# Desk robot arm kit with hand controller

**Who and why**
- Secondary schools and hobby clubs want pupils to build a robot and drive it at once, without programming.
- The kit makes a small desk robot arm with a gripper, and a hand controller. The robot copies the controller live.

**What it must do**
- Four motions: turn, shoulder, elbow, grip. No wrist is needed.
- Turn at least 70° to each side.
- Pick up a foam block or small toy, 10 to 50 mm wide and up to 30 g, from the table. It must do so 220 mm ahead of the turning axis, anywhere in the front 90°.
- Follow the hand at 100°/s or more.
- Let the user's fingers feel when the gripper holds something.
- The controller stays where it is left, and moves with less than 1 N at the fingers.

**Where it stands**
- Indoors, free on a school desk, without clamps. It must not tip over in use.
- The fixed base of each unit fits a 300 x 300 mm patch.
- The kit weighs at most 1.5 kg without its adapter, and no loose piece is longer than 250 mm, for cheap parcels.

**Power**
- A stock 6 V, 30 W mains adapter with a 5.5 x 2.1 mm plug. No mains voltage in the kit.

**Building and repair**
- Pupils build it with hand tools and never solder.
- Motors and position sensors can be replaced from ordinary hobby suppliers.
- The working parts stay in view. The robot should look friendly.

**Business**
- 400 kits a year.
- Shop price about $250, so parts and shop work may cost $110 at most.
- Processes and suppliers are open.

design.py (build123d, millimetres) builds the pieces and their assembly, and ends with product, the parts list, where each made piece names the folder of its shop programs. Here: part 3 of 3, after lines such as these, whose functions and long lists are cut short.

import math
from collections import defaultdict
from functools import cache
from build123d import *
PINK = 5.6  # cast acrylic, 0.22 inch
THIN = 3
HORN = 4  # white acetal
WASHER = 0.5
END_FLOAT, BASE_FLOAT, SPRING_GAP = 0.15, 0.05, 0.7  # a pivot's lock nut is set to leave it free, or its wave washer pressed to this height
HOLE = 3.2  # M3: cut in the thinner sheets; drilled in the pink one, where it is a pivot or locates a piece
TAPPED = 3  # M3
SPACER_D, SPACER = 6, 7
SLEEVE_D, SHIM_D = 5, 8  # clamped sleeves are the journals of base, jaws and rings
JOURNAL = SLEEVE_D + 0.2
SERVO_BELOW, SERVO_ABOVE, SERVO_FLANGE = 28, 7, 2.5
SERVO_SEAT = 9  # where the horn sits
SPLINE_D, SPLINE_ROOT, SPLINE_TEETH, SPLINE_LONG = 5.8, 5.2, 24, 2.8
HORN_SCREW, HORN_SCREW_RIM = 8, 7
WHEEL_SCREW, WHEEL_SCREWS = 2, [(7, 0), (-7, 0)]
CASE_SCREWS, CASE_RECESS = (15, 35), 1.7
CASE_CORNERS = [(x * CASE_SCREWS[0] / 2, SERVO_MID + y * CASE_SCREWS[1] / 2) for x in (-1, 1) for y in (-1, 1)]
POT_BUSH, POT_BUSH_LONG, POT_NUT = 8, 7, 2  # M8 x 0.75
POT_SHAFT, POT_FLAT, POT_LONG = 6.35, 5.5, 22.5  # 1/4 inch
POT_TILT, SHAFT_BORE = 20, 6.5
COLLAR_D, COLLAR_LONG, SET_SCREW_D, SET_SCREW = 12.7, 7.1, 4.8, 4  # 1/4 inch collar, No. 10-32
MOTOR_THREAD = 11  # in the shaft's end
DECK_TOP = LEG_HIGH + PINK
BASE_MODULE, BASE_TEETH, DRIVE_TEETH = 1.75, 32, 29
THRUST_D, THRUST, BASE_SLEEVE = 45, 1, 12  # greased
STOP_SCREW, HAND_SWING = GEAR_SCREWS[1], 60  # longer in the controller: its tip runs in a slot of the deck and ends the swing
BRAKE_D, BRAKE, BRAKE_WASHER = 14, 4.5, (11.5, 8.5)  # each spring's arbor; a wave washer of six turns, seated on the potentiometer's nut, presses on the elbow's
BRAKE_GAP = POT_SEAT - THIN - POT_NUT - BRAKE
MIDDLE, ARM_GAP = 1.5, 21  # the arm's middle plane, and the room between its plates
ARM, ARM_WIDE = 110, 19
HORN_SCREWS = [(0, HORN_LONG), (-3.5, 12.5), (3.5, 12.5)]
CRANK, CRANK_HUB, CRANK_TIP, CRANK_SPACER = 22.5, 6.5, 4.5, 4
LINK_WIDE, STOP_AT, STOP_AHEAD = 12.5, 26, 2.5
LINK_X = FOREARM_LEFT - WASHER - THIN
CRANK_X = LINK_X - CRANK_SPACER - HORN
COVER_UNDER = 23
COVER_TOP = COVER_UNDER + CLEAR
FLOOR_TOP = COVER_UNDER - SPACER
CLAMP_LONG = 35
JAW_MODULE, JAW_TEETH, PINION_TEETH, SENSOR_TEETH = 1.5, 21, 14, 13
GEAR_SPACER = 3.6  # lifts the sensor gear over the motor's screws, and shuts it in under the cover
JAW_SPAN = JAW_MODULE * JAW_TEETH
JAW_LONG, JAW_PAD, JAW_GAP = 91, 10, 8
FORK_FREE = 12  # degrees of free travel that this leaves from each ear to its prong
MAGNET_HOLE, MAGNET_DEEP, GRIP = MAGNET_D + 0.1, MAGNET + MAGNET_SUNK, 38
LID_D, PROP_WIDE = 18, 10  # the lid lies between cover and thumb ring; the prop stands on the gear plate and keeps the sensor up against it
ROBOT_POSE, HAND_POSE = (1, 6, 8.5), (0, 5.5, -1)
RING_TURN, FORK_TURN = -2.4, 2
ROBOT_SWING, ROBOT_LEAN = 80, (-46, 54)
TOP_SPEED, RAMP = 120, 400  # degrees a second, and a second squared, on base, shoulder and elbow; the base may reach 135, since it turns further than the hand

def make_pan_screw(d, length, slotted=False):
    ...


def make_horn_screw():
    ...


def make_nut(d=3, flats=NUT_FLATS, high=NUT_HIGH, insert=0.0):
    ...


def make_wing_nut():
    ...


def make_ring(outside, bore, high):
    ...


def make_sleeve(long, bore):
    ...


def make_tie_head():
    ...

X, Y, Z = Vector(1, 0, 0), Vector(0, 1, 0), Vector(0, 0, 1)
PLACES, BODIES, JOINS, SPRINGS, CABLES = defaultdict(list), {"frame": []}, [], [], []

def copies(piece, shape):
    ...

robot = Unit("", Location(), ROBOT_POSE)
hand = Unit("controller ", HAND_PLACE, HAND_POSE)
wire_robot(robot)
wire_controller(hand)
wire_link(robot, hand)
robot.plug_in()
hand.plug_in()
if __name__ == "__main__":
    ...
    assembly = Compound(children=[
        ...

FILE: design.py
        *copies("Cable tie", make_tie_head()),  # Cable tie
        *copies("Screw M2x4", make_pan_screw(WHEEL_SCREW, 4)),  # Screw M2x4
        *copies("Screw M3x10", make_pan_screw(3, 10)),  # Screw M3x10
        *copies("Screw M3x12", make_pan_screw(3, 12)),  # Screw M3x12
        *copies("Screw M3x14", make_pan_screw(3, 14)),  # Screw M3x14
        *copies("Screw M3x16", make_pan_screw(3, 16)),  # Screw M3x16
        *copies("Screw M3x18", make_pan_screw(3, 18)),  # Screw M3x18
        *copies("Screw M3x20", make_pan_screw(3, 20)),  # Screw M3x20
        *copies("Screw M3x25", make_pan_screw(3, 25)),  # Screw M3x25
        *copies("Screw M3x30", make_pan_screw(3, 30)),  # Screw M3x30
        *copies("Pivot screw", make_pan_screw(3, 30)),  # Pivot screw
        *copies("Horn screw", make_horn_screw()),  # Horn screw
        *copies("Clamp screw", make_pan_screw(3.5, CLAMP_LONG, slotted=True)),  # Clamp screw
        *copies("Nut", make_nut()),  # Nut
        *copies("Lock nut", make_nut(insert=1.6)),  # Lock nut
        *copies("Wing nut", make_wing_nut()),  # Wing nut
        *copies("Washer", make_ring(7, HOLE, WASHER)),  # Washer
        *copies("Wave washer", make_ring(7, HOLE, SPRING_GAP)),  # Wave washer
        *copies("Arbor wave washer", make_ring(*BRAKE_WASHER, BRAKE_GAP)),  # Arbor wave washer
        *copies("Spring arbor", make_ring(BRAKE_D, SHAFT_BORE, BRAKE)),  # Spring arbor
        *copies("Nylon washer", make_ring(7, HOLE, WASHER)),  # Nylon washer
        *copies("Shim", make_ring(SHIM_D, JOURNAL, WASHER)),  # Shim
        *copies("Sensor lid", make_ring(LID_D, JOURNAL, WASHER)),  # Sensor lid
        *copies("Sleeve", make_sleeve(SPACER, HOLE)),  # Sleeve
        *copies("Base sleeve", make_sleeve(BASE_SLEEVE, TAPPED)),  # Base sleeve
        *copies("Gear spacer", make_ring(9.5, SHAFT_BORE, GEAR_SPACER)),  # Gear spacer
        *copies("Spacer", make_ring(SPACER_D, HOLE, SPACER)),  # Spacer
        *copies("Crank spacer", make_nut(high=CRANK_SPACER)),  # Crank spacer
    ])

    def made(finish, names, material="acrylic"):
        return {name: {"folder": name.lower().replace(" ", "_"), "material": material, "finish": finish} for name in names}

    def thread(male, d, pitch, start, end):
        return {"male": male, "d": d, "pitch": pitch, "from": start, "to": end}

    def bought(name, finish, material, grams, **more):
        return {"bought": name, "finish": finish, "material": material, "grams": grams, **more}

    def hinge(unit, name, on, moves, axis, at=(0, 0, 0), **more):
        return {"name": unit.prefix + name, "type": "hinge", "on": on.body, "moves": moves.body, "at": list(moves.point(at)), "axis": list(moves.way(axis)), **more}

    def joints(u, base, shoulder, elbow, grip):
        return [
            hinge(u, "base", u.base, u.table, Z, (0, 0, DECK_TOP), **base),
            hinge(u, "drive gear", u.base, u.drive, Z, (0, 0, DECK_TOP)),
            hinge(u, "shoulder", u.table, u.arm, X, (MIDDLE, 0, 0), **shoulder),
            hinge(u, "elbow", u.table, u.crank, X, (CRANK_X, 0, 0), **elbow),
            hinge(u, "elbow pin", u.arm, u.head, X),
            hinge(u, "crank pin", u.crank, u.link, X, (LINK_X, 0, 0)),
            hinge(u, "grip", u.head, u.right, Z, (0, 0, COVER_UNDER), **grip),
            *([] if u.powered else [hinge(u, "fork", u.head, u.geared, Z, (0, 0, COVER_UNDER), range=[0, GRIP + FORK_FREE + RING_TURN - FORK_TURN])]),
            hinge(u, "left jaw", u.head, u.left, Z, (0, 0, COVER_UNDER)),
            hinge(u, "pinion", u.head, u.pinion, Z, (0, 0, FLOOR_TOP)),
            hinge(u, "sensor gear", u.head, u.sensor, Z, (0, 0, COVER_TOP)),
        ]

    def couples(u):
        p, n = u.prefix, u.named
        return [
            {"follows": p + "drive gear", "drive": p + "base", "ratio": -BASE_TEETH / DRIVE_TEETH, "between": [n["drive gear"], n["base gear"]]},
            {"follows": p + "left jaw", "drive": p + "grip", "ratio": -1, "between": [n["left"], n.get("finger", n["geared"])]},
            {"follows": p + "pinion", "drive": p + ("grip" if u.powered else "fork"), "ratio": -JAW_TEETH / PINION_TEETH, "between": [n["pinion"], n["geared"]]},
            {"follows": p + "sensor gear", "drive": p + "pinion", "ratio": -PINION_TEETH / SENSOR_TEETH, "between": [n["sensor gear"], n["pinion"]]},
        ]

    def show(*poses):
        moves, last = [], (0, 0, 0, 0)
        for pose in poses:
            base, shoulder, elbow, grip = pose
            copy = {"base": base, "shoulder": shoulder, "elbow": elbow, "grip": grip}
            by_hand = {"controller base": base * HAND_SWING / ROBOT_SWING, "controller shoulder": shoulder, "controller elbow": elbow, "controller grip": grip, "controller fork": grip}
            moves.append({"move": {**copy, **by_hand}, "seconds": round(max(abs(a - b) for a, b in zip(pose, last)) / TOP_SPEED + TOP_SPEED / RAMP, 1)})
            last = pose
        return moves

    SERVO = "standard servo 6 V 1.2 A, 0.59 N m, 180 degrees, 24-tooth spline"
    MOTOR = "right-angle plastic gear motor 224:1, 6 V 0.7 A, 0.35 N m, 46 rpm"
    POT = "rotary potentiometer 24 mm, 5 kOhm linear, 300 degrees, 1/4 inch flatted shaft"
    EYE = "self-adhesive wiggle eye 30 mm"
    SERVO_STALL, SERVO_SPEED, MOTOR_STALL, MOTOR_SPEED = 0.59, 330, 0.35, 276
    MOTOR_SHARE = 0.45 / 0.7  # of its stall current, at which the board's driver chops
    BASE_RATIO, GRIP_RATIO, MESH_LOSS = BASE_TEETH / DRIVE_TEETH, JAW_TEETH / PINION_TEETH, 0.85
    FOLD = math.degrees(math.acos((ARM_WIDE / 2 + 1.5 + STOP_AHEAD) / CRANK))
    HAND_FOLD = HAND_POSE[2] - HAND_POSE[1]
    HAND_RANGES = {"base": [-HAND_SWING, HAND_SWING], "shoulder": [HAND_FOLD - FOLD, HAND_FOLD + FOLD], "elbow": [-HAND_FOLD - FOLD, FOLD - HAND_FOLD]}
    collar_threads = [thread(False, SET_SCREW_D, 0.79, [0, -POT_SHAFT / 2, COLLAR_LONG / 2], [0, -COLLAR_D / 2, COLLAR_LONG / 2])]

    def drive(joint, by, stall, speed, ratio=1, share=1):
        most = stall * ratio * (MESH_LOSS if ratio > 1 else 1)
        return {"joint": joint, "by": by, "rated": round(most / 2, 2), "peak": round(most * share, 2), "speed": round(speed / ratio)}

    def tapped_through(high, places=((0, 0),)):
        return [thread(False, 3, 0.5, [x, y, 0], [x, y, high]) for x, y in places]

    product = {
        "name": "mimicArm acrylic robot arm with hand controller",
        "yearly": 400,
        "pieces": {
            **made("#fe6073 plastic", ["Lower leg", "Upper leg", "Side foot", "Robot deck", "Controller deck", "Base gear", "Turntable", "Cheek", "Upright", "Driven arm plate", "Idle arm plate", "Web", "Side block",
                                       "Head plate", "Pot riser", "Pinion", "Right jaw", "Left jaw", "Thumb ring", "Finger ring", "Lower ring"]),
            **made("clear", ["Spacer disc", "Base sensor gear", "Pot adapter", "Rear link", "Forearm plate", "Forearm lever", "Gear plate", "Cover", "Controller cover", "Pot bridge", "Middle ring", "Sensor prop"]),
            **made("white plastic", ["Eye carrier"]),
            **made("black plastic", ["Feedback fork"]),
            **made("white plastic", ["Thrust washer", "Servo gear", "Sensor horn", "Sensor crank", "Grip sensor gear"], "acetal (POM)"),
            **made("#1f6f5c plastic", ["Board", "Junction board"], "FR4"),
            **made("steel", ["Elbow spring", "Shoulder spring"], "spring steel"),
            "Servo case": bought(SERVO, "black plastic", "ABS", 41, threads=[thread(False, 2, 0.4, [x, y, CASE_RECESS - SERVO_BELOW], [x, y, 0]) for x, y in CASE_CORNERS]),
            "Servo output": bought(SERVO, "black plastic", "PA6", 1.5, threads=[thread(False, 3, 0.5, [0, 0, SERVO_SEAT + SPLINE_LONG], [0, 0, SERVO_SEAT + SPLINE_LONG - 9])]),
            "Servo horn": bought("moulded servo arm 40 mm, 24-tooth spline, tapped M3", "white plastic", "PA6", 2.5, threads=tapped_through(HORN, HORN_SCREWS)),
            "Servo crank": bought("moulded servo arm 22.5 mm, 24-tooth spline", "white plastic", "PA6", 1.4),
            "Round horn": bought("moulded round servo horn 19 mm, 24-tooth spline", "white plastic", "PA6", 0.6),
            "Case screw": {"bought": "ISO7045 M2x20"},
            "Gear motor": bought(MOTOR, "white plastic", "ABS", 30),
            "Gear motor shaft": bought(MOTOR, "white plastic", "acetal (POM)", 2, threads=[thread(False, 3, 0.5, [0, 0, THIN + WASHER + PINK], [0, 0, THIN + WASHER + PINK - MOTOR_THREAD])]),
            "Potentiometer": bought(POT, "zinc steel", "steel DC01", 13, threads=[thread(True, POT_BUSH, 0.75, [0, 0, 0], [0, 0, POT_BUSH_LONG])]),
            "Potentiometer shaft": bought(POT, "aluminium", "aluminium 6061-T6", 2),
            "Potentiometer nut": bought("panel nut M8x0.75, 11 across flats", "zinc steel", "steel", 0.9, threads=[thread(False, POT_BUSH, 0.75, [0, 0, 0], [0, 0, POT_NUT])]),
            "Hall sensor": bought("linear Hall sensor DRV5055A4, TO-92, 3.3 V 2 mA", "black plastic", "bakelite", 0.1),
            "Magnet": {"bought": "MAGNET 4x2"},
            "Black collar": bought("shaft collar 1/4 x 1/2 x 9/32 inch, blackened", "blackened steel", "steel", 4.3, threads=collar_threads),
            "Steel collar": bought("shaft collar 1/4 x 1/2 x 9/32 inch, zinc plated", "zinc steel", "steel", 4.3, threads=collar_threads),
            "Set screw": bought("set screw No. 10-32 x 5/32", "blackened steel", "steel", 0.4, threads=[thread(True, SET_SCREW_D, 0.79, [0, 0, 0], [0, 0, -SET_SCREW])]),
            "Eye back": bought(EYE, "white plastic", "PS", 0.4),
            "Pupil": bought(EYE, "black plastic", "PS", 0.2),
            "Eye dome": bought(EYE, "clear", "PET", 0.3),
            "Header 3-way": bought("pin header 2.54 mm, 3 pins, 3 A a pin", "black plastic", "brass C260", 0.21),
            "Plug 3-way": bought("crimp socket plug 2.54 mm, 3 contacts, 3 A a contact", "black plastic", "PA6", 0.45),
            **{f"Socket {n}-way": bought(f"keyed socket JST B{n}B-PH-K, 2 mm, 2 A a pin", "white plastic", "PA6", 0.06 * n) for n in (2, 3, 9)},
            **{f"Keyed plug {n}-way": bought(f"keyed crimp plug JST PHR-{n}, 2 mm, 2 A a contact", "white plastic", "PA6", 0.06 * n) for n in (2, 3, 9)},
            "Power socket": bought("board DC socket PJ-102AH, 5.5 x 2.1, 24 V 5 A", "black plastic", "PBT-GF30", 1.5),
            "P-clip": bought("nylon P-clip 3/16 inch", "white plastic", "PA6", 0.3),
            "Cable tie": bought("cable tie 2.5 mm", "black plastic", "PA6", 0.2),
            "Screw M2x4": {"bought": "ISO7045 M2x4"},
            **{f"Screw M3x{n}": {"bought": f"ISO7045 M3x{n}"} for n in (10, 12, 14, 16, 18, 20, 25, 30)},
            "Pivot screw": {"bought": "ISO7045 M3x30", "finish": "blackened steel"},
            "Horn screw": bought("washer-head servo horn screw M3 x 8", "blackened steel", "steel", 0.7, threads=[thread(True, 3, 0.5, [0, 0, 0], [0, 0, -HORN_SCREW])]),
            "Clamp screw": bought("slotted pan head machine screw No. 6-32 x 1 3/8", "zinc steel", "steel", 2.3, threads=[thread(True, 3.5, 0.79, [0, 0, 0], [0, 0, -CLAMP_LONG])]),
            "Wing nut": bought("wing nut No. 6-32", "zinc steel", "steel", 1.3, threads=[thread(False, 3.5, 0.79, [0, 0, 0], [0, 0, 4])]),
            "Nut": {"bought": "ISO4032 M3"},
            "Lock nut": {"bought": "ISO10511 M3"},
            "Washer": {"bought": "ISO7089 M3"},
            "Wave washer": bought("wave spring washer 3.2 x 7 x 0.25, one wave, 0.9 high, 25 N at 0.7", "steel", "stainless spring steel 301", 0.06),
            "Arbor wave washer": bought("wave spring washer 8.5 x 11.5 x 0.25, six turns crest to crest, 5 high, 25 N at 2.5", "steel", "stainless spring steel 301", 0.56),
            "Spring arbor": bought("nylon spacer 6.5 x 14 x 4.5", "white plastic", "PA6", 0.6),
            "Nylon washer": {"bought": "NYLON M3"},
            "Shim": bought("nylon shim 5.2 x 8 x 0.5", "white plastic", "PA6", 0.02),
            "Sensor lid": bought("nylon shim 5.2 x 18 x 0.5", "white plastic", "PA6", 0.13),
            "Sleeve": bought("nylon spacer 3.2 x 5 x 7", "white plastic", "PA6", 0.1),
            "Base sleeve": bought("round threaded spacer M3, 5 x 12, brass", "brass", "brass C360", 1.3, threads=tapped_through(BASE_SLEEVE)),
            "Gear spacer": bought("nylon spacer 6.5 x 9.5 x 3.6", "white plastic", "PA6", 0.15),
            "Spacer": bought("nylon spacer 3.2 x 6 x 7", "white plastic", "PA6", 0.16),
            "Crank spacer": bought("threaded hexagon spacer M3 x 4, nickel plated", "zinc steel", "brass C360", 0.65, threads=[thread(False, 3, 0.5, [0, 0, 0], [0, 0, CRANK_SPACER])]),
        },
        "bodies": BODIES,
        "joins": JOINS,
        # Each range holds with the other axes at 0: shoulder and elbow stay within 53 degrees of each other, where the parallelogram ends.
        # The controller's 60 degrees either way command the robot's 80.
        # Jaws and rings close on each other. Fingers can spread the rings further than the jaws open; both are given the jaws' range
        "joints": [
            *joints(robot, {"range": [-ROBOT_SWING, ROBOT_SWING]}, {"range": list(ROBOT_LEAN)}, {"range": [-42, 48]}, {"range": [RING_TURN, GRIP]}),
            *joints(hand, {"range": HAND_RANGES["base"]},
                    {"range": HAND_RANGES["shoulder"], "holds_by": [hand.named["shoulder washers"][0], hand.named["idle plate"]]},
                    {"range": HAND_RANGES["elbow"], "holds_by": hand.named["brake"]}, {"range": [0, GRIP]}),
        ],
        # The cross screw in the controller's rear link also stops its shoulder and elbow, through the loop; only the base's stops are listed
        "stops": [{"joint": "controller base", "at": end, "between": [hand.named["stop screw"], hand.named["deck"]]} for end in HAND_RANGES["base"]],
        "springs": SPRINGS,
        # Rings and fork are coupled only through their free travel. Fingers move the rings alone; only with the power off does a ring reach a prong and push the fork along.
        "followers": [{"joint": "controller fork", "between": [hand.named["geared"], hand.named["lower ring"]], "pushed": True}],
        "loops": [{"between": [u.link.body, u.head.body], "at": list(u.link.point(LINK_X, 0, ARM)), "axis": list(u.link.way(X))} for u in (robot, hand)],
        "couples": couples(robot) + couples(hand),
        # Rated torque is half of stall. Speeds are the motors' own; the board's firmware holds the arm to TOP_SPEED and RAMP.
        # The controller's motor keeps the fork clear of the ring, and presses it on the ring with the current that the jaws' motor draws.
        "drives": [
            drive("base", robot.named["base"], SERVO_STALL, SERVO_SPEED, BASE_RATIO),
            drive("shoulder", robot.named["shoulder"], SERVO_STALL, SERVO_SPEED),
            drive("elbow", robot.named["elbow"], SERVO_STALL, SERVO_SPEED),
            drive("grip", robot.named["motor"], MOTOR_STALL, MOTOR_SPEED, GRIP_RATIO, MOTOR_SHARE),
            drive("controller fork", hand.named["motor"], MOTOR_STALL, MOTOR_SPEED, GRIP_RATIO, MOTOR_SHARE),
        ],
        "tools": [{"on": robot.named["geared"], "at": list(robot.right.point((JAW_GAP - JAW_SPAN) / 2, JAW_PAD / 2 - JAW_LONG, FLOOR_TOP + WASHER + PINK / 2)), "payload_kg": 0.03}],
        # 6 V, 5 A from a mains adapter, by the power socket, a 5 A fuse and two transistors that shut off a reversed supply or one over 7 V.
        # The board's slide switch opens those transistors: it is the stop, and cuts all drives. There is no brake.
        # Base, shoulder and elbow servo (1.2 A at stall): 6 V behind a 1.5 A resettable fuse each, and a pulse output, by their own three-wire leads.
        # Both gear motors: the two bridges of a DRV8847, which chops at 0.45 A; the firmware reads each current, and holds a grip at 0.25 A (0.5 W).
        # 3.3 V, 30 mA from the board's regulator: the microcontroller, five potentiometers and the Hall sensor.
        # Each sensor has an analogue input behind a filter, with a pull-down: a broken lead reads outside the travel, and the robot holds its pose.
        # The robot's gear motor and its potentiometer: a two-wire and a three-wire lead up the arm.
        # The controller's gear motor and five sensors: a lead each to the junction board, and from there the nine-core cable.
        "cables": CABLES,
        "order": [{"group": "robot", "steps": robot.steps}, {"put": ["@robot"]}, {"group": "controller", "steps": hand.steps}, {"put": ["@controller"], "from": [-1, 0, 0], "travel": 60}],
        "show": show((40, 20, 10, 30), (40, 46, 34, 30), (40, 46, 34, 6), (40, -12, -20, 6), (-44, -12, -20, 6), (-44, 40, 36, 6), (-44, 40, 36, 30), (0, 0, 0, 0)),
        "spec": {"grams": 1180, "volts": 6, "watts": 30},
    }
